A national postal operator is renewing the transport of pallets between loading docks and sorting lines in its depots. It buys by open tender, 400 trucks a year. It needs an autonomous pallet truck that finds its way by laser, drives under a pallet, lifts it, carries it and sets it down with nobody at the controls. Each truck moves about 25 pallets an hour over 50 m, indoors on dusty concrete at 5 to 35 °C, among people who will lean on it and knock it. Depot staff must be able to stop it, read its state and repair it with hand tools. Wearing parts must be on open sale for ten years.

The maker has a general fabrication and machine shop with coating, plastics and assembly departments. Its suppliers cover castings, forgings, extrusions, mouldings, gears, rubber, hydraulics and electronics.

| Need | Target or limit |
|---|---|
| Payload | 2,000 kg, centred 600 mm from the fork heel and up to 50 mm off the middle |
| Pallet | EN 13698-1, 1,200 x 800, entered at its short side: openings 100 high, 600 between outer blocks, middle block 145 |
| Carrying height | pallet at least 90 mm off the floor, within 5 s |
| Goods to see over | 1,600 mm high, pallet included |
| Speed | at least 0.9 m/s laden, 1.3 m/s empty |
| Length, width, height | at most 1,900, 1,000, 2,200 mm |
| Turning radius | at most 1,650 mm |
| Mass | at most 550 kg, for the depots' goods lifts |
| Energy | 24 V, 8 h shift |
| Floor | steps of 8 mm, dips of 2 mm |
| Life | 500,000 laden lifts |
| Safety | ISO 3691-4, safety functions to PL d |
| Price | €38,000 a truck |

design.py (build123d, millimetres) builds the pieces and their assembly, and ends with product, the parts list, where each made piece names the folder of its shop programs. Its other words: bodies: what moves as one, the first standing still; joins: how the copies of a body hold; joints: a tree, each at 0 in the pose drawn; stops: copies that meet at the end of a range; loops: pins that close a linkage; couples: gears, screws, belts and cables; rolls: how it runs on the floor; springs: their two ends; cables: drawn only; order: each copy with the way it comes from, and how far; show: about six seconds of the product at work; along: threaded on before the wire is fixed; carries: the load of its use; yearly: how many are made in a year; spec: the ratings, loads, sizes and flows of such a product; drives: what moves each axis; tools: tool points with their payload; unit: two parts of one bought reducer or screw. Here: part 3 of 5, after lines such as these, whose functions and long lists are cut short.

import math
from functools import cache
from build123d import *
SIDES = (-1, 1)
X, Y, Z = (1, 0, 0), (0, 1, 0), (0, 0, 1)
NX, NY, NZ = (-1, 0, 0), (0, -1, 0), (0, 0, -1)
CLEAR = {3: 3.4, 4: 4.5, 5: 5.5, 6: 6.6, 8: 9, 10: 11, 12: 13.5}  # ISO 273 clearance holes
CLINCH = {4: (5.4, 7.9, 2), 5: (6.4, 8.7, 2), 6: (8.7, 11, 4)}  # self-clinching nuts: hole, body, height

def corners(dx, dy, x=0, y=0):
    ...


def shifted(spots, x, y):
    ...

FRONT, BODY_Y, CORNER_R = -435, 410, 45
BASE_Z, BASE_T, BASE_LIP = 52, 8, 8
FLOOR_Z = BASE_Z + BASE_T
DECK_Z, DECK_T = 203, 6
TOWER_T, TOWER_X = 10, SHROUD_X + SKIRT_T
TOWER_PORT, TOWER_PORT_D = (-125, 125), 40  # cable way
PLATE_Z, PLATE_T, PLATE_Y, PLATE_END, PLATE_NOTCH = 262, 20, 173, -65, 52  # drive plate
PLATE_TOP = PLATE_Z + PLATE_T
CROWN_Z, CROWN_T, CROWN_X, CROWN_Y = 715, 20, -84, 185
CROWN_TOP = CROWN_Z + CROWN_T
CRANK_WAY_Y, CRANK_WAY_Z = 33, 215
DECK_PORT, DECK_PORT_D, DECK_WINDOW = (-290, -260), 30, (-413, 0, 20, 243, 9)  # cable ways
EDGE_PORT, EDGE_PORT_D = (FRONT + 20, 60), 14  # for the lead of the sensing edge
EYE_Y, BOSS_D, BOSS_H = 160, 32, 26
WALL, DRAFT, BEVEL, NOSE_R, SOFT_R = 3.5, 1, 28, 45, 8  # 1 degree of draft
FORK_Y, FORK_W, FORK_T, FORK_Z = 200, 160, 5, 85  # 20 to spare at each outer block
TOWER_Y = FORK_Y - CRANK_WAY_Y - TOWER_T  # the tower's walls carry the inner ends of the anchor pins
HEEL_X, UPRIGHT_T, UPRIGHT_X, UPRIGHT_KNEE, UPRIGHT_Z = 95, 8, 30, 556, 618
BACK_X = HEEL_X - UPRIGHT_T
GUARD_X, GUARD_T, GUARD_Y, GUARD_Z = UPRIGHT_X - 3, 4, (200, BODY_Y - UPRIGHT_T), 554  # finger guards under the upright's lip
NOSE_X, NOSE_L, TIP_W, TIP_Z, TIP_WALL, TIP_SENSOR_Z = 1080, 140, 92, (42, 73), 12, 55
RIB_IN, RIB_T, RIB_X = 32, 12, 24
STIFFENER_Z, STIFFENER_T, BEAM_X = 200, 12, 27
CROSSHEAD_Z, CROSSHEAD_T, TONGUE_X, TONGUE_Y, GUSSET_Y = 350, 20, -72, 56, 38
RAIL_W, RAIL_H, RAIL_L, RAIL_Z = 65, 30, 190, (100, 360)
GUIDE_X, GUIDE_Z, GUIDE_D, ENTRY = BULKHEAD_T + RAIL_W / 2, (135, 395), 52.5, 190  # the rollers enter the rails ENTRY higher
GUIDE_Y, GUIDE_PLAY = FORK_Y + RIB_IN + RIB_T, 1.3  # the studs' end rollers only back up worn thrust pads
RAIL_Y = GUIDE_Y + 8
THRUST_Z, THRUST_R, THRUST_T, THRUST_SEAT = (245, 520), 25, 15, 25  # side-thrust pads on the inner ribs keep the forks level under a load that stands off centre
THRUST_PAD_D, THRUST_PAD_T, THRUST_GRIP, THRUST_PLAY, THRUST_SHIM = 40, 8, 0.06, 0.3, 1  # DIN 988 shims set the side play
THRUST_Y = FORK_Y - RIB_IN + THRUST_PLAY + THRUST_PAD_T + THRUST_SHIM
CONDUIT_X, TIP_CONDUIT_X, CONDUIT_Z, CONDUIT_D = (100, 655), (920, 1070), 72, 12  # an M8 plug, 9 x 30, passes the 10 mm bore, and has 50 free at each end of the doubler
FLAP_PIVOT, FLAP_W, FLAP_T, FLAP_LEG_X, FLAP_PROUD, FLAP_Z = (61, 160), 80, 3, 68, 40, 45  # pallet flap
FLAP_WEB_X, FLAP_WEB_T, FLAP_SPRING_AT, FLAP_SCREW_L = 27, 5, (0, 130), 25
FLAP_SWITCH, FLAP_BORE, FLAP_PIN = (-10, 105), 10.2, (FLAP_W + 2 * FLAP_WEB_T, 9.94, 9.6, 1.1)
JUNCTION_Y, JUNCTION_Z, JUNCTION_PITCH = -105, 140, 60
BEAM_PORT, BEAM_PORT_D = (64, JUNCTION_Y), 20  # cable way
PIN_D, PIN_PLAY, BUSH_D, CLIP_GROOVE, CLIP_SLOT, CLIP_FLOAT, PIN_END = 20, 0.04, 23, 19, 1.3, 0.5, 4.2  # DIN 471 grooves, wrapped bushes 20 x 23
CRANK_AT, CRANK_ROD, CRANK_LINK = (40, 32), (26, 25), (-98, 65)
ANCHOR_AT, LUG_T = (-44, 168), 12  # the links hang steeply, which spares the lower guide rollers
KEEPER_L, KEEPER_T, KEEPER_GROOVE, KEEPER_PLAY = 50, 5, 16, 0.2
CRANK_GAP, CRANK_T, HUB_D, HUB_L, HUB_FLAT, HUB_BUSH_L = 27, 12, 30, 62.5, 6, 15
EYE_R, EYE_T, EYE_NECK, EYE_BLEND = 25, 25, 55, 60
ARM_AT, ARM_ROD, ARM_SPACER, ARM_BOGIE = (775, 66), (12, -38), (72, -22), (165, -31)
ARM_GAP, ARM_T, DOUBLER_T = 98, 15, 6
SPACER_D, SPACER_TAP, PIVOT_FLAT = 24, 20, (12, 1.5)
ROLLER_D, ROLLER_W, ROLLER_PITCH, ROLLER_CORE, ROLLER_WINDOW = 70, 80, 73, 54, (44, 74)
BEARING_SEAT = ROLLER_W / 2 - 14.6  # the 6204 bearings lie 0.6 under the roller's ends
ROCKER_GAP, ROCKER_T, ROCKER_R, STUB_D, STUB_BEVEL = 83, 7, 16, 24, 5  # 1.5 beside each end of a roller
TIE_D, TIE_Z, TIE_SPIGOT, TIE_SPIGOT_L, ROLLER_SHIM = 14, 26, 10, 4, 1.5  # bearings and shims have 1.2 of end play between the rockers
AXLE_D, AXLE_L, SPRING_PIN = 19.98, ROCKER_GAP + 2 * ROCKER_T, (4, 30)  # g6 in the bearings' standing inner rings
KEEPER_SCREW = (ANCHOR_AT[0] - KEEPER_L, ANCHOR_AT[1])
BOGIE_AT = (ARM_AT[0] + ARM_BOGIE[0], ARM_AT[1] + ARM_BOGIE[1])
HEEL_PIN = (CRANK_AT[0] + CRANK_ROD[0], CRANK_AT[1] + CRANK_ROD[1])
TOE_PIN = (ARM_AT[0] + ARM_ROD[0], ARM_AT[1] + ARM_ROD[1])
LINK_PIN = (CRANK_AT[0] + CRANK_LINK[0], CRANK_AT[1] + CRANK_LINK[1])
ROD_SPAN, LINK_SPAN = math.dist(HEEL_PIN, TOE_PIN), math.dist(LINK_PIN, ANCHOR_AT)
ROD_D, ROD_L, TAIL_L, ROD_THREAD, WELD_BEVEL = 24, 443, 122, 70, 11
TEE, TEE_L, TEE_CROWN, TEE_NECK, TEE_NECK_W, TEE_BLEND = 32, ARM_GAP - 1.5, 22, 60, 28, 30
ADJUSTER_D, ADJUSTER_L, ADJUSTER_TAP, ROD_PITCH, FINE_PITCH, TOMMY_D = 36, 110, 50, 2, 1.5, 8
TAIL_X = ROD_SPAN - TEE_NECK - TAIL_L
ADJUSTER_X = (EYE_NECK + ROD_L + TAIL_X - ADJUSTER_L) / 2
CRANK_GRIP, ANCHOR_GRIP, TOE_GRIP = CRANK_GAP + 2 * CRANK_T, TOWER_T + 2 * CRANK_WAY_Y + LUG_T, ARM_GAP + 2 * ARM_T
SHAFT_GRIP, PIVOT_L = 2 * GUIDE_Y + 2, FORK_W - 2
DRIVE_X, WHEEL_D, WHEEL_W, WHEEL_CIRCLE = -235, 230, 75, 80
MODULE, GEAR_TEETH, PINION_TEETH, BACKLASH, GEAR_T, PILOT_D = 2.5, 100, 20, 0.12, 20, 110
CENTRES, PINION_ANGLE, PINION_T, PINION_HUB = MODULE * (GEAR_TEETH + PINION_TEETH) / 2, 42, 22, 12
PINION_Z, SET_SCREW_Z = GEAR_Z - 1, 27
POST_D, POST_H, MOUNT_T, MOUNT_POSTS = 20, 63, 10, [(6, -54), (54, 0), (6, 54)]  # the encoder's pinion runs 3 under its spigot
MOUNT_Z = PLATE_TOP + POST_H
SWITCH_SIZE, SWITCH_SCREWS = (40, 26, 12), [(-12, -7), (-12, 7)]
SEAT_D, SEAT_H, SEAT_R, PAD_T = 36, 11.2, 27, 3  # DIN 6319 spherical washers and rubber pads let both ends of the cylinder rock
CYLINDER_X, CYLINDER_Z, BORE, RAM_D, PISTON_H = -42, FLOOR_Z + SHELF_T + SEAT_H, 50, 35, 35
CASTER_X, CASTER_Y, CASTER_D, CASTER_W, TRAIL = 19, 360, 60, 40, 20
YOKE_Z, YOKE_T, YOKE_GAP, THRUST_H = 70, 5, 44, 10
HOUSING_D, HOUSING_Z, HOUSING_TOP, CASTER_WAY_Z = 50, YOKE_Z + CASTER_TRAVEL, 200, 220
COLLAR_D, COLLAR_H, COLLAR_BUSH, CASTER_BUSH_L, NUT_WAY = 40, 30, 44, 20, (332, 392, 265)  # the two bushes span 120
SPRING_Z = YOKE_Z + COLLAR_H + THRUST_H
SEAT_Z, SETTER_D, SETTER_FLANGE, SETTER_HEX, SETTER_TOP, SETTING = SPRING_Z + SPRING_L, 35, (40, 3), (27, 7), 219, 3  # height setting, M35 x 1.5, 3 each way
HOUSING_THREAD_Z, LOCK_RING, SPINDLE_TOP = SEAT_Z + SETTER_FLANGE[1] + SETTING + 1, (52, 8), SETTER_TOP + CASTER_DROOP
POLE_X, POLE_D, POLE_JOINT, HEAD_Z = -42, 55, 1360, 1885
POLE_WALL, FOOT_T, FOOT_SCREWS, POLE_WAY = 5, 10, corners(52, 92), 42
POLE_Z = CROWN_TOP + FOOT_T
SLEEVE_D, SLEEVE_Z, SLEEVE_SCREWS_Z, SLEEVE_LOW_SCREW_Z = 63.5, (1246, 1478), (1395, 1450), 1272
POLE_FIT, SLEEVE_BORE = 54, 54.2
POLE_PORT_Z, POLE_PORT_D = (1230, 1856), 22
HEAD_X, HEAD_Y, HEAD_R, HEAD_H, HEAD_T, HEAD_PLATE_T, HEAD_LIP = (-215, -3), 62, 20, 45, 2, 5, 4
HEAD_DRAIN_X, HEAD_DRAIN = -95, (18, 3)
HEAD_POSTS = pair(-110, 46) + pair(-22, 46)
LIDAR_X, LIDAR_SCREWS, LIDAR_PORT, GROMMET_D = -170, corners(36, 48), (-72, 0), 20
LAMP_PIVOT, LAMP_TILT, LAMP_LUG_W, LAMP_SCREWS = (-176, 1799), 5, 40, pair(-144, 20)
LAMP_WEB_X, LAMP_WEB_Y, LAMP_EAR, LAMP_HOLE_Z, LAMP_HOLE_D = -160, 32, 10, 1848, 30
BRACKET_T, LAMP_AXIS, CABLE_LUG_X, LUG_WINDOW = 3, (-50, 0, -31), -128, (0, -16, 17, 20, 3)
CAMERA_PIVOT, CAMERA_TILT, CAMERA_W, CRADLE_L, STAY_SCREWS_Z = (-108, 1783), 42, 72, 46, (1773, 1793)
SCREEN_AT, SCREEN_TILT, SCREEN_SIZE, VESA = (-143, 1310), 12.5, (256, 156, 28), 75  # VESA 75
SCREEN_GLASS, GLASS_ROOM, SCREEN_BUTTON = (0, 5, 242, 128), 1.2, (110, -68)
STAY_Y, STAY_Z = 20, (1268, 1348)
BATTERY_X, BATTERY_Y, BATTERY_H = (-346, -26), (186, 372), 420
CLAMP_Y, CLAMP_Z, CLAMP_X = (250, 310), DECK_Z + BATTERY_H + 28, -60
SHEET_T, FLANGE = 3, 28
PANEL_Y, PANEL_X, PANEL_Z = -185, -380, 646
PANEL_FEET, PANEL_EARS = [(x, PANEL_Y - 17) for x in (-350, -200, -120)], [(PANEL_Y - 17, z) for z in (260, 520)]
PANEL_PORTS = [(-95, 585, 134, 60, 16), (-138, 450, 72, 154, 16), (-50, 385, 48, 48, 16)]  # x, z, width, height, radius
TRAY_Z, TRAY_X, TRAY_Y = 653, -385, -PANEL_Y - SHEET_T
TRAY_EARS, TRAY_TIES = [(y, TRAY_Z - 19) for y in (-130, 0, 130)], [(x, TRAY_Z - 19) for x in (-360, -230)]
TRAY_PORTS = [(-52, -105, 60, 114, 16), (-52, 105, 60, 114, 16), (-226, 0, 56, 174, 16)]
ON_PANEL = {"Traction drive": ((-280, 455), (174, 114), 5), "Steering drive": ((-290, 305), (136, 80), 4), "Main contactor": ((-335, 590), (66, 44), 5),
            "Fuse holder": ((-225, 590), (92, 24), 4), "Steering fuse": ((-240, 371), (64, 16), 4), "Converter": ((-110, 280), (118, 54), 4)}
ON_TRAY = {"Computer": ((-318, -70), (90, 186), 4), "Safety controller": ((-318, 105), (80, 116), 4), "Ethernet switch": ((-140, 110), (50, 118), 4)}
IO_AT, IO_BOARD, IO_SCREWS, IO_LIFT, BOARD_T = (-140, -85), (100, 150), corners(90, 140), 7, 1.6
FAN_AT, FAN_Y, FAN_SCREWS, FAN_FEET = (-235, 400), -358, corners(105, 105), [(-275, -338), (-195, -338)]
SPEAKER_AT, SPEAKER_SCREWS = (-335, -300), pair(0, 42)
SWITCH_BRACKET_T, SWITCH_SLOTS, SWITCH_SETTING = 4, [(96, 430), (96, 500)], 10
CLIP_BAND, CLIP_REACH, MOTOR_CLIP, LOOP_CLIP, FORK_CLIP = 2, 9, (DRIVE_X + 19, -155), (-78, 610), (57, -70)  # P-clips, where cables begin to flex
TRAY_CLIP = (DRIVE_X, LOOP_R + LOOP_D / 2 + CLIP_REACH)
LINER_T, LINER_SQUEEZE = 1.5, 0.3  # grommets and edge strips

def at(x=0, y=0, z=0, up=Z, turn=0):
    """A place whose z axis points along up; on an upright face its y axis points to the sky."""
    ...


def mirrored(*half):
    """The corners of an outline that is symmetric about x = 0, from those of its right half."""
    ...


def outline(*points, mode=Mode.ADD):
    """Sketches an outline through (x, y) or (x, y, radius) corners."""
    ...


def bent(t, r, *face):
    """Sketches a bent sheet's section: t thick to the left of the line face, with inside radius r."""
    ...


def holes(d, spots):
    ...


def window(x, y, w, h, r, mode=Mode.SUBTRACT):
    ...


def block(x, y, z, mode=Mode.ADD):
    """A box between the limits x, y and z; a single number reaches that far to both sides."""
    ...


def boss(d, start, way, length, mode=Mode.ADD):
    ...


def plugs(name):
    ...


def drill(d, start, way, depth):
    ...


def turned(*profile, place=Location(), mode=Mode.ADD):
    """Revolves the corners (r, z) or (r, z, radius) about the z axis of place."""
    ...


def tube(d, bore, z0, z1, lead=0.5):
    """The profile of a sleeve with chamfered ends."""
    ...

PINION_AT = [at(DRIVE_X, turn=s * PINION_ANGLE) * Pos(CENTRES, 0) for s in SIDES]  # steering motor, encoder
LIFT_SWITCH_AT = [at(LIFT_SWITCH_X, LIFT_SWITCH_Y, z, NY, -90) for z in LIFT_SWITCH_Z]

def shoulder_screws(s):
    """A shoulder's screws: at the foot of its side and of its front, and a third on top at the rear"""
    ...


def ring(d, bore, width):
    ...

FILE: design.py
def pipe(d, wall, z0, z1):
    with BuildSketch(Plane.XY.offset(z0), mode=Mode.PRIVATE) as section:
        Circle(d / 2)
        holes(d - 2 * wall, [(0, 0)])
    extrude(section.sketch, amount=z1 - z0)


def pole_length(end, shoulder):
    """A length of pole from end to the joint; from shoulder on it is turned to fit the sleeve."""
    r, fit, bore, lead = POLE_D / 2, POLE_FIT / 2, POLE_D / 2 - POLE_WALL, math.copysign(1, end - POLE_JOINT)
    turned((bore, end), (r, end), (r, shoulder), (fit, shoulder), (fit, POLE_JOINT + lead), (fit - 1, POLE_JOINT), (bore, POLE_JOINT))


def make_lower_pole():
    with BuildPart() as part:
        pole_length(POLE_Z, SLEEVE_Z[0])
        drill(POLE_PORT_D, (0, 0, POLE_PORT_Z[0]), NX, POLE_D)
        for way in (Y, NY):
            drill(5, (0, 0, SLEEVE_LOW_SCREW_Z), way, POLE_D)
    return part.part


def make_upper_pole():
    with BuildPart() as part:
        pole_length(HEAD_Z, SLEEVE_Z[1] + 1)
        drill(POLE_PORT_D, (0, 0, POLE_PORT_Z[1]), NX, POLE_D)
        for z in SLEEVE_SCREWS_Z:
            for way in (X, Y, NX, NY):
                drill(5, (0, 0, z), way, POLE_D)
        for z in STAY_SCREWS_Z:
            drill(5, (0, 0, z), NX, POLE_D)
    return part.part


def make_pole_sleeve():
    with BuildPart() as part:
        turned(*tube(SLEEVE_D, SLEEVE_BORE, *SLEEVE_Z, 0.3))
        for way in (Y, NY):
            drill(CLEAR[5], (0, 0, SLEEVE_LOW_SCREW_Z), way, SLEEVE_D)
        for z in SLEEVE_SCREWS_Z:
            for way in (X, Y, NX, NY):
                drill(CLEAR[5], (0, 0, z), way, SLEEVE_D)
    return part.part


SCREEN = at(SCREEN_AT[0], 0, SCREEN_AT[1], NX) * Rot(-SCREEN_TILT, 0, 0)  # z faces the reader


@cache
def make_screen_stay():
    sleeve = POLE_X - math.sqrt((SLEEVE_D / 2) ** 2 - (STAY_Y - BRACKET_T / 2) ** 2)
    ends = [(SCREEN * Pos(0, v, -BRACKET_T)).position for v in (40, -40)]
    with BuildPart() as part:
        with BuildSketch(Plane.XZ):
            outline((sleeve, STAY_Z[0]), (sleeve, STAY_Z[1]), *((p.X, p.Z) for p in ends))
        extrude(amount=BRACKET_T / 2, both=True)
    return part.part


def make_screen_plate():
    with BuildPart() as part:
        with BuildSketch():
            RectangleRounded(VESA + 20, VESA + 20, 8)
            holes(CLEAR[4], corners(VESA, VESA))
        extrude(amount=BRACKET_T)
    return part.part


def make_screen_case():
    w, h, t = SCREEN_SIZE
    with BuildPart() as part:
        with BuildSketch():
            RectangleRounded(w, h, 8)
        extrude(amount=t)
        chamfer(part.faces().sort_by(Axis.Z)[0].edges(), 6)
        fillet(part.faces().sort_by(Axis.Z)[-1].edges(), 2)
        with BuildSketch(Plane.XY.offset(t)):
            window(*SCREEN_GLASS, 1, Mode.ADD)
            offset(amount=GLASS_ROOM)
        extrude(amount=-1, mode=Mode.SUBTRACT)
        boss(7, (*SCREEN_BUTTON, t), Z, 0.8)
        plugs("Screen case")
        for x, y in corners(VESA, VESA):
            drill(4, (x, y, 0), Z, 9)
    return part.part


def make_screen_glass():
    with BuildPart() as part:
        with BuildSketch(Plane.XY.offset(SCREEN_SIZE[2] - 1)):
            window(*SCREEN_GLASS, 1, Mode.ADD)
        extrude(amount=0.8)
    return part.part


def head_outline(out):
    r = HEAD_R + out
    outline((HEAD_X[0] - out, -HEAD_Y - out, r), (HEAD_X[1] + out, -HEAD_Y - out, 2), (HEAD_X[1] + out, HEAD_Y + out, 2), (HEAD_X[0] - out, HEAD_Y + out, r))


def make_head_plate():
    with BuildPart() as part:
        with BuildSketch():
            head_outline(HEAD_LIP)
            holes(POLE_WAY, [(POLE_X, 0)])
            holes(CLEAR[4], HEAD_POSTS)
            holes(5, LAMP_SCREWS)
        extrude(amount=HEAD_PLATE_T)
    return part.part


def make_head_wall():
    with BuildPart() as part:
        with BuildSketch():
            bent(HEAD_T, HEAD_R - HEAD_T, (HEAD_X[1], HEAD_Y), (HEAD_X[0], HEAD_Y), (HEAD_X[0], -HEAD_Y), (HEAD_X[1], -HEAD_Y))
        extrude(amount=HEAD_H)
        with BuildSketch(Plane.YZ.offset(HEAD_X[0])):
            with Locations((0, 15)):
                SlotOverall(64, 3)
        extrude(amount=HEAD_T, mode=Mode.SUBTRACT)
        with BuildSketch(Plane.XZ):
            window(HEAD_DRAIN_X, 0, HEAD_DRAIN[0], 2 * HEAD_DRAIN[1], 1.5, Mode.ADD)
        extrude(amount=HEAD_Y, both=True, mode=Mode.SUBTRACT)
    return part.part


def make_head_lid():
    """Its rear flange closes the head."""
    with BuildPart() as part:
        with BuildSketch(Plane.XY.offset(HEAD_H)):
            outline((HEAD_X[0], -HEAD_Y, HEAD_R), (HEAD_X[1] - 8, -HEAD_Y), (HEAD_X[1] - 8, HEAD_Y), (HEAD_X[0], HEAD_Y, HEAD_R))
            holes(CLEAR[4], HEAD_POSTS)
            holes(CLEAR[3], shifted(LIDAR_SCREWS, LIDAR_X, 0))
            holes(GROMMET_D, [LIDAR_PORT])
        extrude(amount=HEAD_T)
        with BuildSketch(Plane.XZ):
            bent(HEAD_T, HEAD_T, (HEAD_X[1], 0), (HEAD_X[1], HEAD_H + HEAD_T), (HEAD_X[1] - 8, HEAD_H + HEAD_T))
        extrude(amount=HEAD_Y - HEAD_T - 0.3, both=True)
    return part.part


def make_lidar_base():
    with BuildPart() as part:
        with BuildSketch():
            RectangleRounded(65, 65, 7)
        extrude(amount=28)
        chamfer(part.faces().sort_by(Axis.Z)[-1].edges(), 3)
        turned((0, 28), (25, 28), (25, 33), (21, 40), (0, 40))
        boss(14, (32, 0, 18), X, 22)  # M12 plug
        plugs("Lidar base")
        for x, y in LIDAR_SCREWS:
            drill(3, (x, y, 0), Z, 8)
    return part.part


def make_lidar_dome():
    with BuildPart() as part:
        turned((0, 40), (19, 40), (19, 63, 18.9), (0, 63))
    return part.part


def make_lamp_bracket():
    """Hangs under the head, and holds the lamp between two ears."""
    (x, z), side, front, flat = LAMP_PIVOT, LAMP_LUG_W / 2 + BRACKET_T, LAMP_WEB_X - BRACKET_T, LAMP_LUG_W / 2 - BRACKET_T
    with BuildPart() as part:
        with BuildSketch(Plane.XZ):
            bent(BRACKET_T, BRACKET_T, (CABLE_LUG_X - 6, HEAD_Z), (front, HEAD_Z), (front, z))
        extrude(amount=LAMP_WEB_Y, both=True)
        with BuildSketch(Plane.YZ):
            outline(*mirrored((flat, z), (flat, z + LAMP_EAR + 4), (side + 1, z + LAMP_EAR + 4), (LAMP_WEB_Y, HEAD_Z - 16), (LAMP_WEB_Y, HEAD_Z)))
            holes(LAMP_HOLE_D, [(0, LAMP_HOLE_Z)])
        extrude(amount=x, mode=Mode.INTERSECT)
        with BuildSketch(Plane.XY.offset(z - LAMP_EAR)):
            bent(BRACKET_T, BRACKET_T, (x - LAMP_EAR, -side), (LAMP_WEB_X, -side), (LAMP_WEB_X, side), (x - LAMP_EAR, side))
        extrude(amount=2 * LAMP_EAR)
        drill(CLEAR[6], (x, -side, z), Y, 2 * side)
        for u, v in LAMP_SCREWS:
            drill(CLEAR[5], (u, v, HEAD_Z), NZ, BRACKET_T)
    return part.part


def make_cable_lug():
    with BuildPart() as part:
        with BuildSketch(Plane.YZ):
            outline((-12, 0), (-12, -30, 3), (12, -30, 3), (12, 0))
            window(*LUG_WINDOW)
        extrude(amount=BRACKET_T)
    return part.part


@cache
def make_edge_strip(w, h, r, t):
    """Lines a window in a sheet t thick."""
    with BuildPart() as part:
        for grow, start, length in ((0, 0, t), (0.5, -1, 1), (0.5, t, 1)):
            with BuildSketch(Plane.XY.offset(start)):
                RectangleRounded(w + 2 * grow, h + 2 * grow, r + grow)
                window(0, 0, w - 2 * LINER_T, h - 2 * LINER_T, r - LINER_T)
            extrude(amount=length)
    return part.part


@cache
def make_push_in_grommet(d, length):
    r = d / 2
    with BuildPart() as part:
        turned((r - LINER_T, -2, 0.5), (r + 3, -2), (r + 3, 0), (r + LINER_SQUEEZE, 0), (r + LINER_SQUEEZE, length - 1), (r - 1, length), (r - LINER_T, length))
    return part.part


@cache
def make_pole_liner():
    """Lines a cable port in the pole; built about the pole's axis."""
    with BuildPart() as part:
        boss(POLE_PORT_D + 2 * LINER_SQUEEZE, (0, 0, 0), NX, POLE_D)
        drill(POLE_PORT_D - 2 * LINER_T, (0, 0, 0), NX, POLE_D)
        turned(*tube(POLE_D + 1, POLE_D - 2 * POLE_WALL - 1, -POLE_PORT_D, POLE_PORT_D), mode=Mode.INTERSECT)
    return part.part

@cache
def make_cable_clip(d):
    """Built about its screw; the cable runs along y."""
    x, z = d / 2 + CLIP_REACH, d / 2 + CLIP_BAND
    with BuildPart() as part:
        with BuildSketch(Plane.XZ):
            outline((-7, 0), (x, 0), (x, CLIP_BAND), (-7, CLIP_BAND))
            with Locations((x, z)):
                Circle(z)
            holes(d, [(x, z)])
        extrude(amount=6, both=True)
        drill(CLEAR[6], (0, 0, 0), Z, CLIP_BAND)
    return part.part


def make_clip_post(length):
    with BuildPart() as part:
        hexagon(10, 0, length)
        turned((0, -10), (2.4, -10), (3, -9.4), (3, -1.5), (2.35, -1.5), (2.35, 0), (0, 0))
        drill(6, (0, 0, length), NZ, 12)
    return part.part


def make_spot_lamp():
    """Built about its pivot. It hangs lens down, and its optic throws a ring 35 degrees off its axis: past the hood, onto the floor 1.3 m ahead of the bumper."""
    axis = Pos(*LAMP_AXIS)
    with BuildPart() as part:
        turned((0, -16), (14, -16), (14, -18), (17, -18, 1), (17, 0), (44, 0, 2), (44, 24), (35, 26), (28, 60, 8), (0, 62), place=axis)
        with BuildSketch(Plane.XZ, mode=Mode.PRIVATE) as fin:
            outline((20, 24), (43.5, 24), (37, 66, 10), (20, 66))
        for k in range(16):
            add(axis * Rot(0, 0, 22.5 * k) * extrude(fin.sketch, amount=3, both=True, mode=Mode.PRIVATE))
        block((-24, 8), LAMP_LUG_W / 2, 10)
        plugs("Spot lamp")
        boss(5, (-46, -12, 25), Z, 19)  # breather
        drill(CLEAR[6], (0, -LAMP_LUG_W / 2, 0), Y, LAMP_LUG_W)
    return part.part


STAY_SIDE = CAMERA_W / 2 - BRACKET_T


def make_camera_stay():
    back, (x, z) = POLE_X - POLE_D / 2, CAMERA_PIVOT
    with BuildPart() as part:
        with BuildSketch(Plane.XY.offset(z - 19)):
            bent(BRACKET_T, BRACKET_T, (x - 19, -STAY_SIDE), (back, -STAY_SIDE), (back, STAY_SIDE), (x - 19, STAY_SIDE))
        extrude(amount=38)
        for h in STAY_SCREWS_Z:
            drill(CLEAR[5], (back, 0, h), NX, BRACKET_T)
        for u, v in CRADLE_SCREWS:
            p = (CAMERA * Pos(u, 0, v)).position
            drill(CLINCH[5][0], (p.X, -STAY_SIDE, p.Z), Y, 2 * STAY_SIDE)
    return part.part


CAMERA = Location((CAMERA_PIVOT[0], 0, CAMERA_PIVOT[1]), (0, -CAMERA_TILT, 0))  # it looks along -x
CRADLE_SCREWS, CAMERA_SCREWS = [(8, 0), (-8, 0)], (-18, 18)


def make_camera_cradle():
    with BuildPart() as part:
        with BuildSketch(Plane.XY.offset(-19)):
            bent(BRACKET_T, BRACKET_T, (19, CAMERA_W / 2), (-CRADLE_L, CAMERA_W / 2), (-CRADLE_L, -CAMERA_W / 2), (19, -CAMERA_W / 2))
        extrude(amount=38)
        for u, v in CRADLE_SCREWS:
            drill(CLEAR[5], (u, -CAMERA_W / 2, v), Y, CAMERA_W)
        for y in CAMERA_SCREWS:
            drill(CLEAR[4], (-CRADLE_L, y, 0), X, BRACKET_T)
        drill(14, (-CRADLE_L, 0, 0), X, BRACKET_T)
        with BuildSketch(Plane.XZ):
            with Locations((16 - CRADLE_L, -6)):
                SlotOverall(14, 6, rotation=90)
        extrude(amount=CAMERA_W / 2, both=True, mode=Mode.SUBTRACT)
    return part.part


def make_head_camera():
    with BuildPart() as part:
        block((-CRADLE_L - 52, -CRADLE_L), CAMERA_W / 2, 19)
        fillet(part.edges(), 3)
        block((-CRADLE_L - 52, -CRADLE_L - 51), CAMERA_W / 2 - 6, 13, Mode.SUBTRACT)  # window
        turned((0, 0), (17, 0), (17, 14, 8), (0, 14), place=at(-CRADLE_L - 28, 0, -19, NZ))
        plugs("Head camera")
        for y in CAMERA_SCREWS:
            drill(4, (-CRADLE_L, y, 0), NX, 9)
    return part.part


# ---------------------------------------------------------------- electrics

def make_power_panel():
    inner, bend = PANEL_Y + SHEET_T, 2 * SHEET_T
    with BuildPart() as part:
        with BuildSketch(Plane.XZ.offset(-inner)):
            outline((PANEL_X, DECK_Z + 2 * bend), (-2 * bend, DECK_Z + 2 * bend), (-2 * bend, PANEL_Z, 6), (PANEL_X, PANEL_Z, 6))
            for port in PANEL_PORTS:
                window(*port)
            for centre, pitch, size in ON_PANEL.values():
                holes(CLINCH[size][0], corners(*pitch, *centre))
            holes(CLEAR[5], TRAY_TIES)
        extrude(amount=SHEET_T)
        with BuildSketch(Plane.YZ.offset(PANEL_X)):
            bent(SHEET_T, SHEET_T, (inner - FLANGE - SHEET_T, DECK_Z), (inner, DECK_Z), (inner, DECK_Z + 2 * bend))
        extrude(amount=-PANEL_X - 2 * bend)
        with BuildSketch(Plane.XY.offset(DECK_Z + 30)):
            bent(SHEET_T, SHEET_T, (0, inner - FLANGE - SHEET_T), (0, inner), (-2 * bend, inner))
        extrude(amount=PANEL_Z - DECK_Z - 50)
        for x, y in PANEL_FEET:
            drill(CLEAR[6], (x, y, DECK_Z), Z, SHEET_T)
        for y, z in PANEL_EARS:
            drill(CLEAR[6], (0, y, z), NX, SHEET_T)
    return part.part


def make_control_tray():
    low, rear = -FLANGE - SHEET_T, -4 * SHEET_T
    with BuildPart() as part:
        with BuildSketch(Plane.YZ.offset(TRAY_X)):
            bent(SHEET_T, SHEET_T, (TRAY_Y, low), (TRAY_Y, 0), (-TRAY_Y, 0), (-TRAY_Y, low))
        extrude(amount=rear - TRAY_X)
        with BuildSketch(Plane.XZ):
            bent(SHEET_T, SHEET_T, (0, low), (0, 0), (rear, 0))
        extrude(amount=TRAY_Y - 20, both=True)
        with BuildSketch():
            for port in TRAY_PORTS:
                window(*port, Mode.ADD)
        extrude(amount=-SHEET_T, mode=Mode.SUBTRACT)
        for centre, pitch, size in ON_TRAY.values():
            for x, y in corners(*pitch, *centre):
                drill(CLINCH[size][0], (x, y, 0), NZ, SHEET_T)
        for x, y in (MOTOR_CLIP, TRAY_CLIP):
            drill(CLINCH[6][0], (x, y, 0), NZ, SHEET_T)
        for x, y in shifted(IO_SCREWS, *IO_AT):
            drill(4.2, (x, y, 0), NZ, SHEET_T)
        for y, z in TRAY_EARS:
            drill(CLEAR[6], (0, y, z - TRAY_Z), NX, SHEET_T)
        for x, z in TRAY_TIES:
            drill(CLINCH[5][0], (x, -TRAY_Y, z - TRAY_Z), Y, SHEET_T)
    return part.part


def make_io_board():
    with BuildPart() as part:
        with BuildSketch():
            RectangleRounded(*IO_BOARD, 3)
            holes(3.2, IO_SCREWS)
        extrude(amount=BOARD_T)
    return part.part


UNIT_FOOT = 5


def unit_foot(name):
    """The mounting foot of a bought control unit."""
    _, pitch, size = {**ON_PANEL, **ON_TRAY}[name]
    with BuildSketch(mode=Mode.PRIVATE) as foot:
        RectangleRounded(pitch[0] + 14, pitch[1] + 14, 4)
        holes(CLEAR[size], corners(*pitch))
    extrude(foot.sketch, amount=UNIT_FOOT)


def make_traction_drive():
    with BuildPart() as part:
        unit_foot("Traction drive")
        block(79, 62, (UNIT_FOOT, 42))
        plugs("Traction drive")
    return part.part


def make_steering_drive():
    with BuildPart() as part:
        unit_foot("Steering drive")
        block(61, 45, (UNIT_FOOT, 30))
        for k in range(7):
            block(55, (k * 10 - 41, k * 10 - 39), (30, 40))
        plugs("Steering drive")
    return part.part


def make_main_contactor():
    with BuildPart() as part:
        unit_foot("Main contactor")
        boss(50, (0, 0, UNIT_FOOT), Z, 37)
        plugs("Main contactor")
    return part.part


def make_fuse_holder():
    with BuildPart() as part:
        unit_foot("Fuse holder")
        block(40, 17, (UNIT_FOOT, 26))
        block(16, 11, (26, 34))
        plugs("Fuse holder")
    return part.part


def make_steering_fuse():
    with BuildPart() as part:
        unit_foot("Steering fuse")
        block(24, 11, (UNIT_FOOT, 20))
        block(6, 6, (20, 26))
        plugs("Steering fuse")
    return part.part


def make_converter():
    with BuildPart() as part:
        unit_foot("Converter")
        block(52, 33, (UNIT_FOOT, 24))
        for k in range(7):
            block(52, (k * 10 - 31, k * 10 - 29), (24, 32))
        plugs("Converter")
    return part.part


def make_computer():
    with BuildPart() as part:
        unit_foot("Computer")
        block(52, 86, (UNIT_FOOT, 44))
        for k in range(15):
            block(52, (k * 12 - 85, k * 12 - 83), (44, 58))
        plugs("Computer")
    return part.part


def make_safety_controller():
    with BuildPart() as part:
        unit_foot("Safety controller")
        block(47, 52, (UNIT_FOOT, 38))
        plugs("Safety controller")
    return part.part


def make_ethernet_switch():
    with BuildPart() as part:
        unit_foot("Ethernet switch")
        block(32, 53, (UNIT_FOOT, 28))
        plugs("Ethernet switch")
    return part.part


def make_battery():
    with BuildPart() as part:
        block(BATTERY_X, BATTERY_Y, (0, BATTERY_H))
        fillet(part.edges().filter_by(Axis.Z), 6)
        plugs("Battery")
        for y in CLAMP_Y:
            drill(6, (CLAMP_X, y, BATTERY_H), NZ, 12)
        for x in (-250, -140):  # handles
            block((x - 5, x + 5), (225, 335), (BATTERY_H, BATTERY_H + 22))
            block((x - 5, x + 5), (235, 325), (BATTERY_H, BATTERY_H + 15), Mode.SUBTRACT)
    return part.part


def make_battery_clamp():
    top, middle = DECK_Z + BATTERY_H, sum(CLAMP_Y) / 2
    with BuildPart() as part:
        with BuildSketch(Plane.XZ.offset(-middle)):
            bent(SHEET_T, SHEET_T, (CLAMP_X - 14, top), (0, top), (0, CLAMP_Z + 14))
        extrude(amount=45, both=True)
        for y in CLAMP_Y:
            drill(CLEAR[6], (CLAMP_X, y, top), Z, SHEET_T)
            drill(CLEAR[6], (0, y, CLAMP_Z), NX, SHEET_T)
    return part.part


def make_fan_bracket():
    x, z = FAN_AT
    with BuildPart() as part:
        with BuildSketch(Plane.YZ.offset(x - 68)):
            bent(SHEET_T, SHEET_T, (FAN_Y, z + 68), (FAN_Y, DECK_Z), (FAN_Y + 34, DECK_Z))
        extrude(amount=136)
        drill(114, (x, FAN_Y, z), Y, SHEET_T)
        for u, v in FAN_SCREWS:
            drill(CLINCH[4][0], (x + u, FAN_Y, z + v), Y, SHEET_T)
        for u, v in FAN_FEET:
            drill(CLEAR[6], (u, v, DECK_Z), Z, SHEET_T)
    return part.part


def make_fan():
    with BuildPart() as part:
        with BuildSketch():
            RectangleRounded(120, 120, 5)
            holes(115.6, [(0, 0)])
            holes(4.3, FAN_SCREWS)
        extrude(amount=25)
        boss(42, (0, 0, 0), Z, 23)
        with Locations((0, 0, 1.7)), PolarLocations(39, 4):
            Box(40, 4, 3.4)
        with Locations((0, 0, 14)), PolarLocations(37, 7):
            Box(36, 26, 1.5, rotation=(35, 0, 0))
    return part.part


def make_speaker():
    with BuildPart() as part:
        with BuildSketch():
            SlotOverall(98, 24, rotation=90)
            holes(CLEAR[4], SPEAKER_SCREWS)
        extrude(amount=4)
        turned((0, 0), (34, 0), (34, 36, 2), (30, 36), (12, 26), (0, 30))
        plugs("Speaker")
    return part.part


# ---------------------------------------------------------------- standard parts

def socket(across, z, depth):
    with BuildSketch(Plane.XY.offset(z), mode=Mode.PRIVATE) as key:
        RegularPolygon(across / 2, 6, major_radius=False)
    extrude(key.sketch, amount=-depth, mode=Mode.SUBTRACT)


def hexagon(across, z0, z1):
    with BuildSketch(Plane.XY.offset(z0), mode=Mode.PRIVATE) as flats:
        RegularPolygon(across / 2, 6, major_radius=False)
    extrude(flats.sketch, amount=z1 - z0)


@cache
def make_screw(standard, d, length):
    r, lead = d / 2, min(0.6, 0.12 * d)
    shank = [(0, -length), (r - lead, -length), (r, lead - length)]
    with BuildPart() as part:
        if standard == "ISO4762":
            head = {3: 5.5, 4: 7, 5: 8.5, 6: 10, 8: 13, 10: 16, 12: 18}[d] / 2
            turned(*shank, (r, 0), (head, 0), (head, 0.9 * d), (head - 0.1 * d, d), (0, d))
            socket(0.8 * d, d, 0.55 * d)
        elif standard == "ISO7380":
            head = {3: 5.7, 4: 7.6, 5: 9.5, 6: 10.5, 10: 17.5}[d] / 2
            turned(*shank, (r, 0), (head, 0), (head, 0.08 * d), (0.88 * head, 0.25 * d), (0.42 * head, 0.55 * d), (0, 0.55 * d))
            socket(0.6 * d, 0.55 * d, 0.33 * d)
        elif standard == "ISO10642":
            turned(*shank, (r, -0.62 * d), (1.12 * d, 0), (0, 0))
            socket(0.6 * d, 0, 0.44 * d)
        elif standard == "TAPPING":
            turned((0, -length), (0.3, -length), (r, 0.8 * d - length), (r, 0), (0.95 * d, 0), (0.95 * d, 0.48 * d), (0.62 * d, 0.83 * d), (0, 0.83 * d))
        elif standard == "ISO4026":
            turned(*shank, (r, 0), (0, 0))
            socket(0.5 * d, 0, 0.4 * length)
        else:  # ISO4017
            turned(*shank, (r, 0), (0, 0))
            hexagon(13, 0, 5.3)
    return part.part


@cache
def make_nut(d, across, height, insert=0):
    with BuildPart() as part:
        hexagon(across, 0, height)
        if insert:
            boss(0.92 * across, (0, 0, height), Z, insert)
        drill(d, (0, 0, 0), Z, height + insert)
    return part.part


@cache
def make_ring(d, bore, width):
    """Washers, bushes, bearing rings and seals."""
    return ring(d, bore, width)


@cache
def make_circlip(groove, t, band, lug):
    with BuildPart() as part:
        with BuildSketch():
            with Locations((0, 0.2 * band)):
                Circle(groove / 2 + 0.8 * band)
            Rectangle(2.9 * lug, groove + lug, align=(Align.CENTER, Align.MAX))
            Circle(groove / 2 + lug, mode=Mode.INTERSECT)
            holes(groove, [(0, 0)])
            Rectangle(0.9 * lug, groove + lug, align=(Align.CENTER, Align.MAX), mode=Mode.SUBTRACT)
        extrude(amount=t)
    return part.part


@cache
def make_clinch_nut(d):
    hole, body, height = CLINCH[d]
    with BuildPart() as part:
        turned((d / 2, -0.9), (hole / 2, -0.9), (hole / 2, 0), (body / 2, 0), (body / 2, height), (d / 2, height))
    return part.part


@cache
def make_dowel():
    with BuildPart() as part:
        turned(*tube(8, 0, 0, 16, 0.8))
    return part.part


@cache
def make_spring_pin():
    d, length = SPRING_PIN
    with BuildPart() as part:
        pipe(d, 0.2 * d, -length, 0)
        block((0, d), 0.06 * d, (-length, 0), Mode.SUBTRACT)
    return part.part


@cache
def make_board_standoff():
    with BuildPart() as part:
        pipe(4.2, 0.6, 0, SHEET_T + IO_LIFT)
    return part.part


# ---------------------------------------------------------------- where the copies stand, and the order in which they go in

AT, PLACE, BODIES, JOINS, STRIPS, GROMMETS = {}, {}, {"frame": []}, [], {}, {}


def put(name, *places, body="frame"):
    """Places copies of a piece on a body, and gives their names."""
    copies = [f"{name}-{len(AT.setdefault(name, [])) + k + 1}" for k in range(len(places))]
    AT[name] += places
    PLACE.update(zip(copies, places))
    BODIES.setdefault(body, []).extend(copies)
    return copies


def join(kind, copies, *others):
    JOINS.extend([copy, other, kind] for copy in copies for other in others)
    return copies


def bring(copies, way=Z, travel=40):
    return [{"put": copies, "from": list(way), "travel": travel}]


def steer_in(copies, *moves):
    return [{"put": copies, "path": [list(move) for move in moves]}]


def axial(copies, travel=40):
    """Steps that bring copies in along their own z axes; a negative travel brings them from the other end."""
    ways = {}
    for copy in copies:
        way = Plane(PLACE[copy]).z_dir * math.copysign(1, travel)
        ways.setdefault(tuple(round(v, 4) + 0 for v in way), []).append(copy)
    return [step for way, same in ways.items() for step in bring(same, way, abs(travel))]


def screws(size, places, body="frame"):
    """Screws go in with medium-strength threadlocker, unless they have a lock nut or cut their own thread."""
    return axial(put(f"Screw {size}", *places, body=body), float(size.split("x")[1]) + 5)


def first(copies):
    return [{"put": copies}]


def group(name, steps):
    return [{"group": name, "steps": steps}]


def spots(place, points, z=0, up=Z):
    return [place * at(x, y, z, up) for x, y in points]


def both_ends(place, half):
    """Two places on the z axis of place, looking away from each other."""
    return [place * at(0, 0, s * half, (0, 0, s)) for s in SIDES]


def pinned(name, place, grip, body, way, clip="Circlip 20"):
    """A pin that goes in along way, and its two circlips."""
    clips = put(clip, *both_ends(place, grip / 2 + CLIP_FLOAT + 0.05), body=body)
    return steer_in(put(name, place, body=body), *way) + axial(clips, 6)


def bushes(length, places, seat, body, bore=PIN_D):
    return axial(join("press", put(f"Bush {bore}x{length}", *places, body=body), seat), length + 2)


def clinch(d, places, sheet):
    return axial(join("press", put(f"Clinch nut M{d}", *places), sheet), 8)


def strips(face, windows, t):
    """Edge strips in the windows of a sheet that lies on face; each is named by its length."""
    copies = []
    for x, y, w, h, r in windows:
        name = f"Edge strip {round(2 * (w + h) - (8 - 2 * math.pi) * r)}"
        STRIPS[name] = (w, h, r, t)
        copies += put(name, face * Pos(x, y))
    return axial(copies, t + 7)


def grommet(d, length, place, plate, body="frame"):
    GROMMETS[f"Push-in grommet {d}"] = (d, length)
    return axial(join("press", put(f"Push-in grommet {d}", place, body=body), plate), -length - 3)


def cable_clip(d, length, place, body="frame"):
    """A P-clip on a hexagon post."""
    top = place * Pos(0, 0, length)
    return axial(put(f"Clip post {length}", place, body=body), 15) + axial(put(f"Cable clip {d}", top, body=body), 10) + screws("ISO4762 M6x12", [top * Pos(0, 0, CLIP_BAND)], body)


HERE = Location()
along_y = lambda point, y: at(point[0], y, point[1], Y)
toward = lambda start, end, y: Pos(start[0], y, start[1]) * Rot(0, -math.degrees(math.atan2(end[1] - start[1], end[0] - start[0])), 0)
NEAR_FAR = ("near", "far")
GUIDES = {f"{side} {level} guide": at(GUIDE_X, s * GUIDE_Y, z, (0, s, 0)) for s, side in zip(SIDES, NEAR_FAR) for level, z in zip(("lower", "upper"), GUIDE_Z)}


def drive_frame():
    """MIG fillet welds, in two stages. The core goes to the boring mill, where each anchor lug is reamed in line with its tower wall, from the open side.
    Only then are shroud, deck and skirt welded on. After coating, the thrust pads and the grommets."""
    weld = lambda name, places, *to: join("weld", put(name, *places), *to)
    steps = first(put("Base plate", Pos(0, 0, BASE_Z)))
    steps += bring(weld("Bulkhead", [HERE], "Base plate-1"), X)
    for s in SIDES:
        steps += bring(weld("Anchor lug", [Pos(ANCHOR_AT[0], s * (FORK_Y + CRANK_WAY_Y + LUG_T / 2), ANCHOR_AT[1])], "Bulkhead-1"), NX)
        steps += bring(weld("Caster housing", [Pos(CASTER_X, s * CASTER_Y)], "Bulkhead-1"), (0, s, 0), 80)
    towers = weld("Tower wall", [Pos(0, s * (TOWER_Y + TOWER_T / 2)) for s in SIDES], "Base plate-1", "Bulkhead-1")
    parts = first(weld("Cylinder shelf", [Pos(0, 0, FLOOR_Z)], "Base plate-1", "Bulkhead-1", *towers)) + bring(towers, Z)
    parts += bring(weld("Drive plate", [Pos(DRIVE_X, 0, PLATE_Z)], *towers))
    steps += group("tower", parts) + bring(["@tower"], NX, 450)
    steps = group("frame core", steps) + first(["@frame core"])
    steps += bring(weld("Shroud", [HERE], "Base plate-1", *towers), NX, 320)
    steps += bring(weld("Deck", [Pos(0, 0, DECK_Z - DECK_T)], "Shroud-1", "Bulkhead-1", *towers), NX, 450)
    steps += bring(weld("Skirt", [HERE], "Base plate-1", "Deck-1"), NX, 450)
    steps += bring(weld("Crown plate", [Pos(0, 0, CROWN_Z)], "Bulkhead-1"), NX)
    steps += bring(weld("Eye boss", [Pos(POLE_X, s * EYE_Y, CROWN_TOP) for s in SIDES], "Crown plate-1"))
    steps += bring(weld("Battery rail", [at(x + s * 0.5, sum(BATTERY_Y) / 2, DECK_Z, turn=90 - s * 90) for s, x in zip(SIDES, BATTERY_X)], "Deck-1"))
    for s in SIDES:
        side, front, top = (place * Pos(0, 0, -WALL) for place in shoulder_screws(s))
        steps += bring(weld("Cover lug", [side, front], "Deck-1")) + bring(weld("Cover lug", [top], "Bulkhead-1"), NX)
    steps += bring(weld("Guide rail", [at(GUIDE_X, s * RAIL_Y, z, turn=90 - s * 90) for s in SIDES for z in RAIL_Z], "Bulkhead-1"), X)
    seats = [(s, z) for s in SIDES for z in THRUST_Z]
    blocks = weld("Thrust block", [Pos(GUIDE_X, s * (THRUST_Y + THRUST_T / 2), z) for s, z in seats], "Bulkhead-1")
    steps += bring(blocks, X)
    for (s, z), seat in zip(seats, blocks):
        face = at(GUIDE_X, s * THRUST_Y, z, (0, -s, 0))
        steps += axial(put("Shim ring", face), 10) + axial(join("press", put("Thrust pad", face * Pos(0, 0, THRUST_SHIM)), seat), 25)
    steps += grommet(EDGE_PORT_D, BASE_T, Pos(*EDGE_PORT, BASE_Z), "Base plate-1") + grommet(DECK_PORT_D, DECK_T, at(*DECK_PORT, DECK_Z, NZ), "Deck-1")
    steps += grommet(TOWER_PORT_D, TOWER_T, at(TOWER_PORT[0], TOWER_Y, TOWER_PORT[1], Y), towers[1]) + grommet(POLE_WAY, 12, Pos(POLE_X, 0, CROWN_Z), "Crown plate-1")
    return steps + strips(Pos(0, 0, DECK_Z - DECK_T), [DECK_WINDOW], DECK_T)


def fork_frame():
    """MIG fillet welds, in two stages. The core goes to the boring mill, where the ribs and the forks' pivots are reamed in line from the open sides.
    Only then are cheeks and finger guards welded on. After coating, the guide rollers, the sensors and the pallet flap."""
    weld = lambda name, places, *to: join("weld", put(name, *places, body="forks"), *to)
    steps, inner = first(put("Upright", HERE, body="forks")), []
    for s in SIDES:
        y = s * FORK_Y
        fork, = weld("Fork", [Pos(0, y)], "Upright-1")
        parts = first([fork]) + bring(weld("Fork nose", [Pos(NOSE_X, y)], fork), X)
        parts += bring(weld("Doubler", [Pos(ARM_AT[0], y + k * (TOE_GRIP + 1 + DOUBLER_T) / 2, ARM_AT[1]) for k in SIDES], fork), NZ, 70)
        for name in ("Conduit", "Tip conduit"):
            parts += bring(weld(name, [Pos(0, y - s * (FORK_W / 2 - FORK_T - CONDUIT_D / 2), CONDUIT_Z)], fork), NZ, 70)
        ribs = [copy for k, name in zip(SIDES, ("Inner rib", "Rib")) for copy in weld(name, [Pos(0, y + k * s * (RIB_IN + RIB_T / 2))], fork, "Upright-1")]
        steps += group(fork, parts) + bring([f"@{fork}"], NZ) + bring(ribs, NX, 320)
        inner += ribs[:1]
    steps += bring(weld("Flap bracket", [HERE], "Upright-1"), NX)
    steps += bring(weld("Stiffener", [Pos(0, 0, STIFFENER_Z)], "Upright-1", *inner), NX, 80)
    steps += bring(weld("Crosshead", [Pos(0, 0, CROSSHEAD_Z)], "Upright-1", *inner), NX, 80)
    steps += bring(weld("Gusset", [Pos(0, s * GUSSET_Y) for s in SIDES], "Upright-1", "Crosshead-1"), NX, 170)
    steps = group("fork core", steps) + first(["@fork core"])
    for s in SIDES:
        cheek = weld("Cheek", [Pos(0, s * (BODY_Y - UPRIGHT_T / 2))], "Upright-1")
        steps += bring(cheek, NX, 80) + bring(weld("Finger guard", [Pos(GUARD_X, s * sum(GUARD_Y) / 2)], "Upright-1", *cheek), NX)
    for name, place in GUIDES.items():
        steps += axial(put("Guide stud", place, body="forks") + put("Guide roller", place, body=name), 30)
        steps += axial(put("Nut M20x1.5", place * at(0, 0, -RIB_T, NZ), body="forks"), 16)
    for plate, top in (("Stiffener-1", STIFFENER_Z + STIFFENER_T), ("Crosshead-1", CROSSHEAD_Z + CROSSHEAD_T)):
        steps += grommet(BEAM_PORT_D, STIFFENER_T, at(*BEAM_PORT, top, NZ), plate, "forks")
    steps += cable_clip(6, 15, Pos(*FORK_CLIP, CROSSHEAD_Z + CROSSHEAD_T), "forks")
    tips = [at(NOSE_X + NOSE_L, s * FORK_Y, TIP_SENSOR_Z, X) for s in SIDES]
    steps += axial(put("Tip sensor", *(tip * Pos(0, 0, -1) for tip in tips), body="forks"), 60)
    steps += axial(put("Sensor nut", *(tip * at(0, 0, -TIP_WALL, NZ) for tip in tips), body="forks"), 45)
    junction = at(BACK_X, JUNCTION_Y, JUNCTION_Z, NX)
    steps += axial(put("Junction box", junction, body="forks")) + screws("ISO4762 M4x10", spots(junction, [(s * JUNCTION_PITCH / 2, 0) for s in SIDES], 4), "forks")
    steps += switch(at(BACK_X, *FLAP_SWITCH, NX, 180), "forks")
    steps += group("flap", first(put("Flap", HERE, body="flap")) + bring(join("weld", put("Flap tube", Pos(FLAP_PIVOT[0], 0, FLAP_PIVOT[1]), body="flap"), "Flap-1"), NX))
    steps += bring(["@flap"], NZ, 110) + pinned("Flap pin", along_y(FLAP_PIVOT, 0), FLAP_PIN[0], "forks", [(0, 97, 0), (-60, 0, 0)], "Circlip 10")
    steps += bring(put("Flap spring", at(FLAP_WEB_X + FLAP_WEB_T, *FLAP_SPRING_AT, X), body="forks"), NZ, 80)
    return steps + screws(f"ISO7380 M5x{FLAP_SCREW_L}", [at(FLAP_WEB_X, *FLAP_SPRING_AT, NX)], "forks")  # guides the spring, and stops the flap


def switch(place, body):
    return axial(put("Proximity switch", place, body=body), 20) + screws("ISO4762 M4x12", spots(place, SWITCH_SCREWS, SWITCH_SIZE[2] - 4.5), body)


def bogie(s, side):
    """A welded frame, and two rollers on axles that push out."""
    body, y, (x, z) = f"{side} bogie", s * FORK_Y, BOGIE_AT
    tie = put("Bogie tie", along_y((x, z + TIE_Z), y), body=body)
    steps = first(tie)
    for k in SIDES:
        rocker = join("weld", put("Rocker", at(x, y + k * (ROCKER_GAP + ROCKER_T) / 2, z, turn=90 - 90 * k), body=body), *tie)
        stub = join("weld", put("Bogie stub", at(x, y + k * ROCKER_GAP / 2, z, (0, k, 0)), body=body), *rocker)
        steps += group(rocker[0], first(rocker) + axial(stub, 15)) + bring([f"@{rocker[0]}"], (0, k, 0), 15)
    for k, end in zip(SIDES, ("front", "rear")):
        roller, place = f"{side} {end} roller", at(x + k * ROLLER_PITCH / 2, y, z, (0, k, 0))
        core, axle = put("Roller core", place, body=roller), put("Roller axle", place, body=body)
        parts = first(core + put("Roller tread", place, body=roller))
        for seat in both_ends(place, BEARING_SEAT):
            parts += axial(join("press", put("Bearing outer ring", seat, body=roller), *core) + put("Bearing inner ring", seat, body=body), 30)
            parts += axial(put("Roller shim", seat * Pos(0, 0, 14), body=body), 10)
        steps += group(roller, parts) + bring([f"@{roller}"], (k, 0, 0), 60) + axial(axle, AXLE_L + 5)
        pin = place * at(0, -SPRING_PIN[1] / 2, (AXLE_L - ROCKER_T) / 2, NY)
        steps += axial(join("press", put("Spring pin", pin, body=body), *axle), SPRING_PIN[1] + 5)
    return steps


def linkage(s, side):
    """Bogie, arm, rod, crank and link of one fork: they go in together from below."""
    y, out = s * FORK_Y, (0, s, 0)
    arm, rod, crank, link = (f"{side} {name}" for name in ("arm", "rod", "crank", "link"))
    steps, spacer = bogie(s, side), along_y((ARM_AT[0] + ARM_SPACER[0], ARM_AT[1] + ARM_SPACER[1]), y)
    for k in SIDES:
        cheek = put("Arm cheek", Pos(ARM_AT[0], y + k * (ARM_GAP + ARM_T) / 2, ARM_AT[1]), body=arm)
        seats = [at(x, y + k * ARM_GAP / 2, z, (0, k, 0)) for x, z in (ARM_AT, BOGIE_AT)]
        steps += group(cheek[0], first(cheek) + bushes(15, seats, *cheek, arm)) + bring([f"@{cheek[0]}"], (0, k, 0), 20)
    steps += bring(put("Arm spacer", spacer, body=arm)) + screws("ISO7380 M10x30", both_ends(spacer, TOE_GRIP / 2), arm)

    line = toward(HEEL_PIN, TOE_PIN, y)
    eye, tail = put("Rod eye", line, body=rod), put("Rod tail", line * at(TAIL_X + TAIL_L, 0, 0, NX), body=rod)
    tee = join("weld", put("Rod tee", line * Pos(ROD_SPAN, 0), body=rod), *tail)
    parts = first(eye) + axial(join("weld", put("Pull rod", line * at(EYE_NECK, 0, 0, X), body=rod), *eye))
    parts += bushes(25, [along_y(HEEL_PIN, y - EYE_T / 2)], *eye, rod) + axial(put("Nut M24x2", line * at(ADJUSTER_X, 0, 0, NX), body=rod), -60)
    parts += axial(put("Rod adjuster", line * at(ADJUSTER_X, 0, 0, X), body=rod), 60)
    end = first(tail) + bring(tee, X) + bushes(25, both_ends(along_y(TOE_PIN, y), TEE_L / 2 - 25), *tee, rod)
    end += axial(put("Nut M24x1.5", line * at(ADJUSTER_X + ADJUSTER_L, 0, 0, X), body=rod), -60)
    parts += group(tail[0], end) + bring([f"@{tail[0]}"], Plane(line).x_dir, 60)
    steps += group(rod, parts) + bring([f"@{rod}"], NX, 60) + pinned("Toe pin", along_y(TOE_PIN, y), TOE_GRIP, arm, [Vector(out) * 140])

    hub = put("Crank hub", toward(CRANK_AT, HEEL_PIN, y) * Rot(0, 90, 0) * at(up=Y), body=crank)
    parts = first(hub)
    for k in SIDES:
        parts += bring(join("weld", put("Crank plate", Pos(CRANK_AT[0], y + k * (CRANK_GAP + CRANK_T) / 2, CRANK_AT[1]), body=crank), *hub), (0, k, 0), 20)
    parts += bushes(HUB_BUSH_L, both_ends(along_y(CRANK_AT, y), HUB_L / 2 - HUB_BUSH_L), *hub, crank)
    steps += group(crank, parts) + bring([f"@{crank}"], NX, 80) + pinned("Crank pin", along_y(HEEL_PIN, y), CRANK_GRIP, crank, [Vector(out) * 65])
    strap = put("Link", toward(LINK_PIN, ANCHOR_AT, y), body=link)
    steps += group(link, first(strap) + bushes(25, [along_y(p, y - EYE_T / 2) for p in (LINK_PIN, ANCHOR_AT)], *strap, link)) + bring([f"@{link}"], Z, 60)
    steps += pinned("Crank pin", along_y(LINK_PIN, y), CRANK_GRIP, crank, [Vector(out) * 65])

    steps = group(f"{side} linkage", steps) + bring([f"@{side} linkage"], NZ, 200)
    steps += bring(put("Pivot pin", along_y(ARM_AT, y), body="forks"), out, 170)
    steps += screws("ISO4026 M6x10", [Pos(ARM_AT[0], y, ARM_AT[1] + (PIN_D - PIN_PLAY) / 2 - PIVOT_FLAT[1] + 10)], "forks")
    steps += steer_in(put("Anchor pin", at(ANCHOR_AT[0], s * TOWER_Y, ANCHOR_AT[1], out)), (0, -s * (ANCHOR_GRIP + 4), 0), (0, 0, 140), (-420, 0, 0))
    steps += steer_in(put("Keeper", Pos(ANCHOR_AT[0], s * (TOWER_Y - KEEPER_T / 2), ANCHOR_AT[1])), (-25, 0, 0), (0, -s * 60, 0), (-125, 0, 0), (0, 0, -200))
    screw = put("Screw ISO4762 M6x12", at(KEEPER_SCREW[0], s * (TOWER_Y - KEEPER_T), KEEPER_SCREW[1], (0, -s, 0)))
    return steps + steer_in(screw, (0, -s * 60, 0), (-150, 0, 0), (0, 0, -200))


def keep_spigot(face, body):
    """The screw bottoms on the cylinder's spigot, so only the rubber pad presses on the plate."""
    steps = axial(put("Rubber pad", face, body=body), 20) + axial(put("Washer M12", face * Pos(0, 0, PAD_T), body=body), 20)
    return steps + screws("ISO4762 M12x25", [face * Pos(0, 0, PAD_T + 3)], body)

def lift():
    foot, low, high = Pos(CYLINDER_X, 0, CYLINDER_Z), Pos(CYLINDER_X, 0, CYLINDER_Z - SEAT_H), at(CYLINDER_X, 0, CROSSHEAD_Z, NZ)
    steps = bring(put("Conical seat", low)) + bring(put("Spherical washer", low))
    steps += steer_in(put("Cylinder barrel", foot) + put("Cylinder ram", foot, body="forks"), (0, 0, 230), (-420, 0, 0))
    steps += keep_spigot(at(CYLINDER_X, 0, FLOOR_Z, NZ), "frame")
    steps += bring(put("Spherical washer", high, body="forks")) + bring(put("Conical seat", high, body="forks"))
    steps += group("fork frame", fork_frame()) + steer_in(["@fork frame"], (0, 0, ENTRY), (180, 0, 0))
    steps += keep_spigot(Pos(CYLINDER_X, 0, CROSSHEAD_Z + CROSSHEAD_T), "forks")
    for s, side in zip(SIDES, NEAR_FAR):
        steps += linkage(s, side)
    steps += pinned("Cross shaft", along_y(CRANK_AT, 0), SHAFT_GRIP, "forks", [(0, -700, 0)])
    steps += group("lift switches", first(put("Switch bracket", HERE)) + [step for place in LIFT_SWITCH_AT for step in switch(place, "frame")]) + bring(["@lift switches"], NX)
    return steps + screws("ISO4762 M6x12", [at(-SWITCH_BRACKET_T, y, z, NX) for y, z in SWITCH_SLOTS]) + cable_clip(6, 30, at(0, *LOOP_CLIP, NX))


def caster(s, side):
    body, axis = f"{side} caster", Pos(CASTER_X, s * CASTER_Y)
    axle, housing = along_y((CASTER_X + TRAIL, CASTER_D / 2), s * CASTER_Y), f"Caster housing-{SIDES.index(s) + 1}"
    head, nut = both_ends(axle, YOKE_GAP / 2 + YOKE_T)[::-s]
    yoke = put("Caster yoke", axis, body=body)
    parts = first(yoke) + bring(join("weld", put("Caster spindle", axis, body=body), *yoke))
    parts += bring(put("Caster tread", axle, body=f"{body} wheel") + put("Caster hub", axle, body=f"{body} wheel") + put("Caster sleeve", axle, body=body), NZ, 60)
    parts += screws("ISO4017 M8x65", [head], body) + axial(put("Lock nut M8", nut, body=body), 15)
    for name, z in (("Caster collar", YOKE_Z), ("Thrust bearing", YOKE_Z + COLLAR_H), ("Caster spring", SPRING_Z)):
        parts += bring(put(name, axis * Pos(0, 0, z), body=body), Z, 180)
    setter, = put("Caster setter", axis)
    steps = group(setter, first([setter]) + bushes(CASTER_BUSH_L, [axis * at(0, 0, SEAT_Z + CASTER_BUSH_L, NZ)], setter, "frame")) + bring([f"@{setter}"], NZ, 150)
    steps += steer_in(put("Lock ring", axis * Pos(0, 0, HOUSING_TOP)), (0, 0, 22), (-60, 0, 0))
    steps += bushes(CASTER_BUSH_L, [axis * at(0, 0, HOUSING_Z + CASTER_BUSH_L, NZ)], housing, "frame", COLLAR_D)
    steps += group(body, parts) + bring([f"@{body}"], NZ, 245)
    steps += steer_in(put("Washer M12", axis * Pos(0, 0, SPINDLE_TOP), body=body), (0, 0, 19), (-60, 0, 0))
    return steps + steer_in(put("Lock nut M12", axis * Pos(0, 0, SPINDLE_TOP + 3), body=body), (0, 0, 15.5), (-60, 0, 0))


def geared_unit(k, mount, pinion, parts, fixing, spots_on_unit, seat, body):
    """A unit with a pinion that meshes with the ring gear, on its mount and three posts."""
    base = PINION_AT[k] * Pos(0, 0, MOUNT_Z)
    mesh = Rot(0, 0, 180 / PINION_TEETH + SIDES[k] * PINION_ANGLE * GEAR_TEETH / PINION_TEETH)
    unit = [copy for name, on, turn in parts for copy in put(name, base * Pos(0, 0, MOUNT_T) * (Rot(0, 0, turn) if on == "frame" else mesh), body=on)]
    hub = PINION_AT[k] * Pos(0, 0, PINION_Z) * mesh
    steps = first(put(mount, base)) + bring(unit, Z, 50) + screws(fixing, spots(base, spots_on_unit, up=NZ))
    steps += bring(put(pinion, hub, body=body), NZ, 45) + screws("ISO4026 M5x8", [hub * at(seat + 8, 0, SET_SCREW_Z, X)], body)
    steps = bring(put("Post", *spots(PINION_AT[k], MOUNT_POSTS, PLATE_TOP))) + group(mount, steps) + steer_in([f"@{mount}"], (0, 0, 50), (0, SIDES[k] * 200, 0))
    return steps + steer_in(put("Screw ISO4762 M8x90", *spots(base, MOUNT_POSTS, MOUNT_T)), (0, 0, 320), (-400, 0, 0))
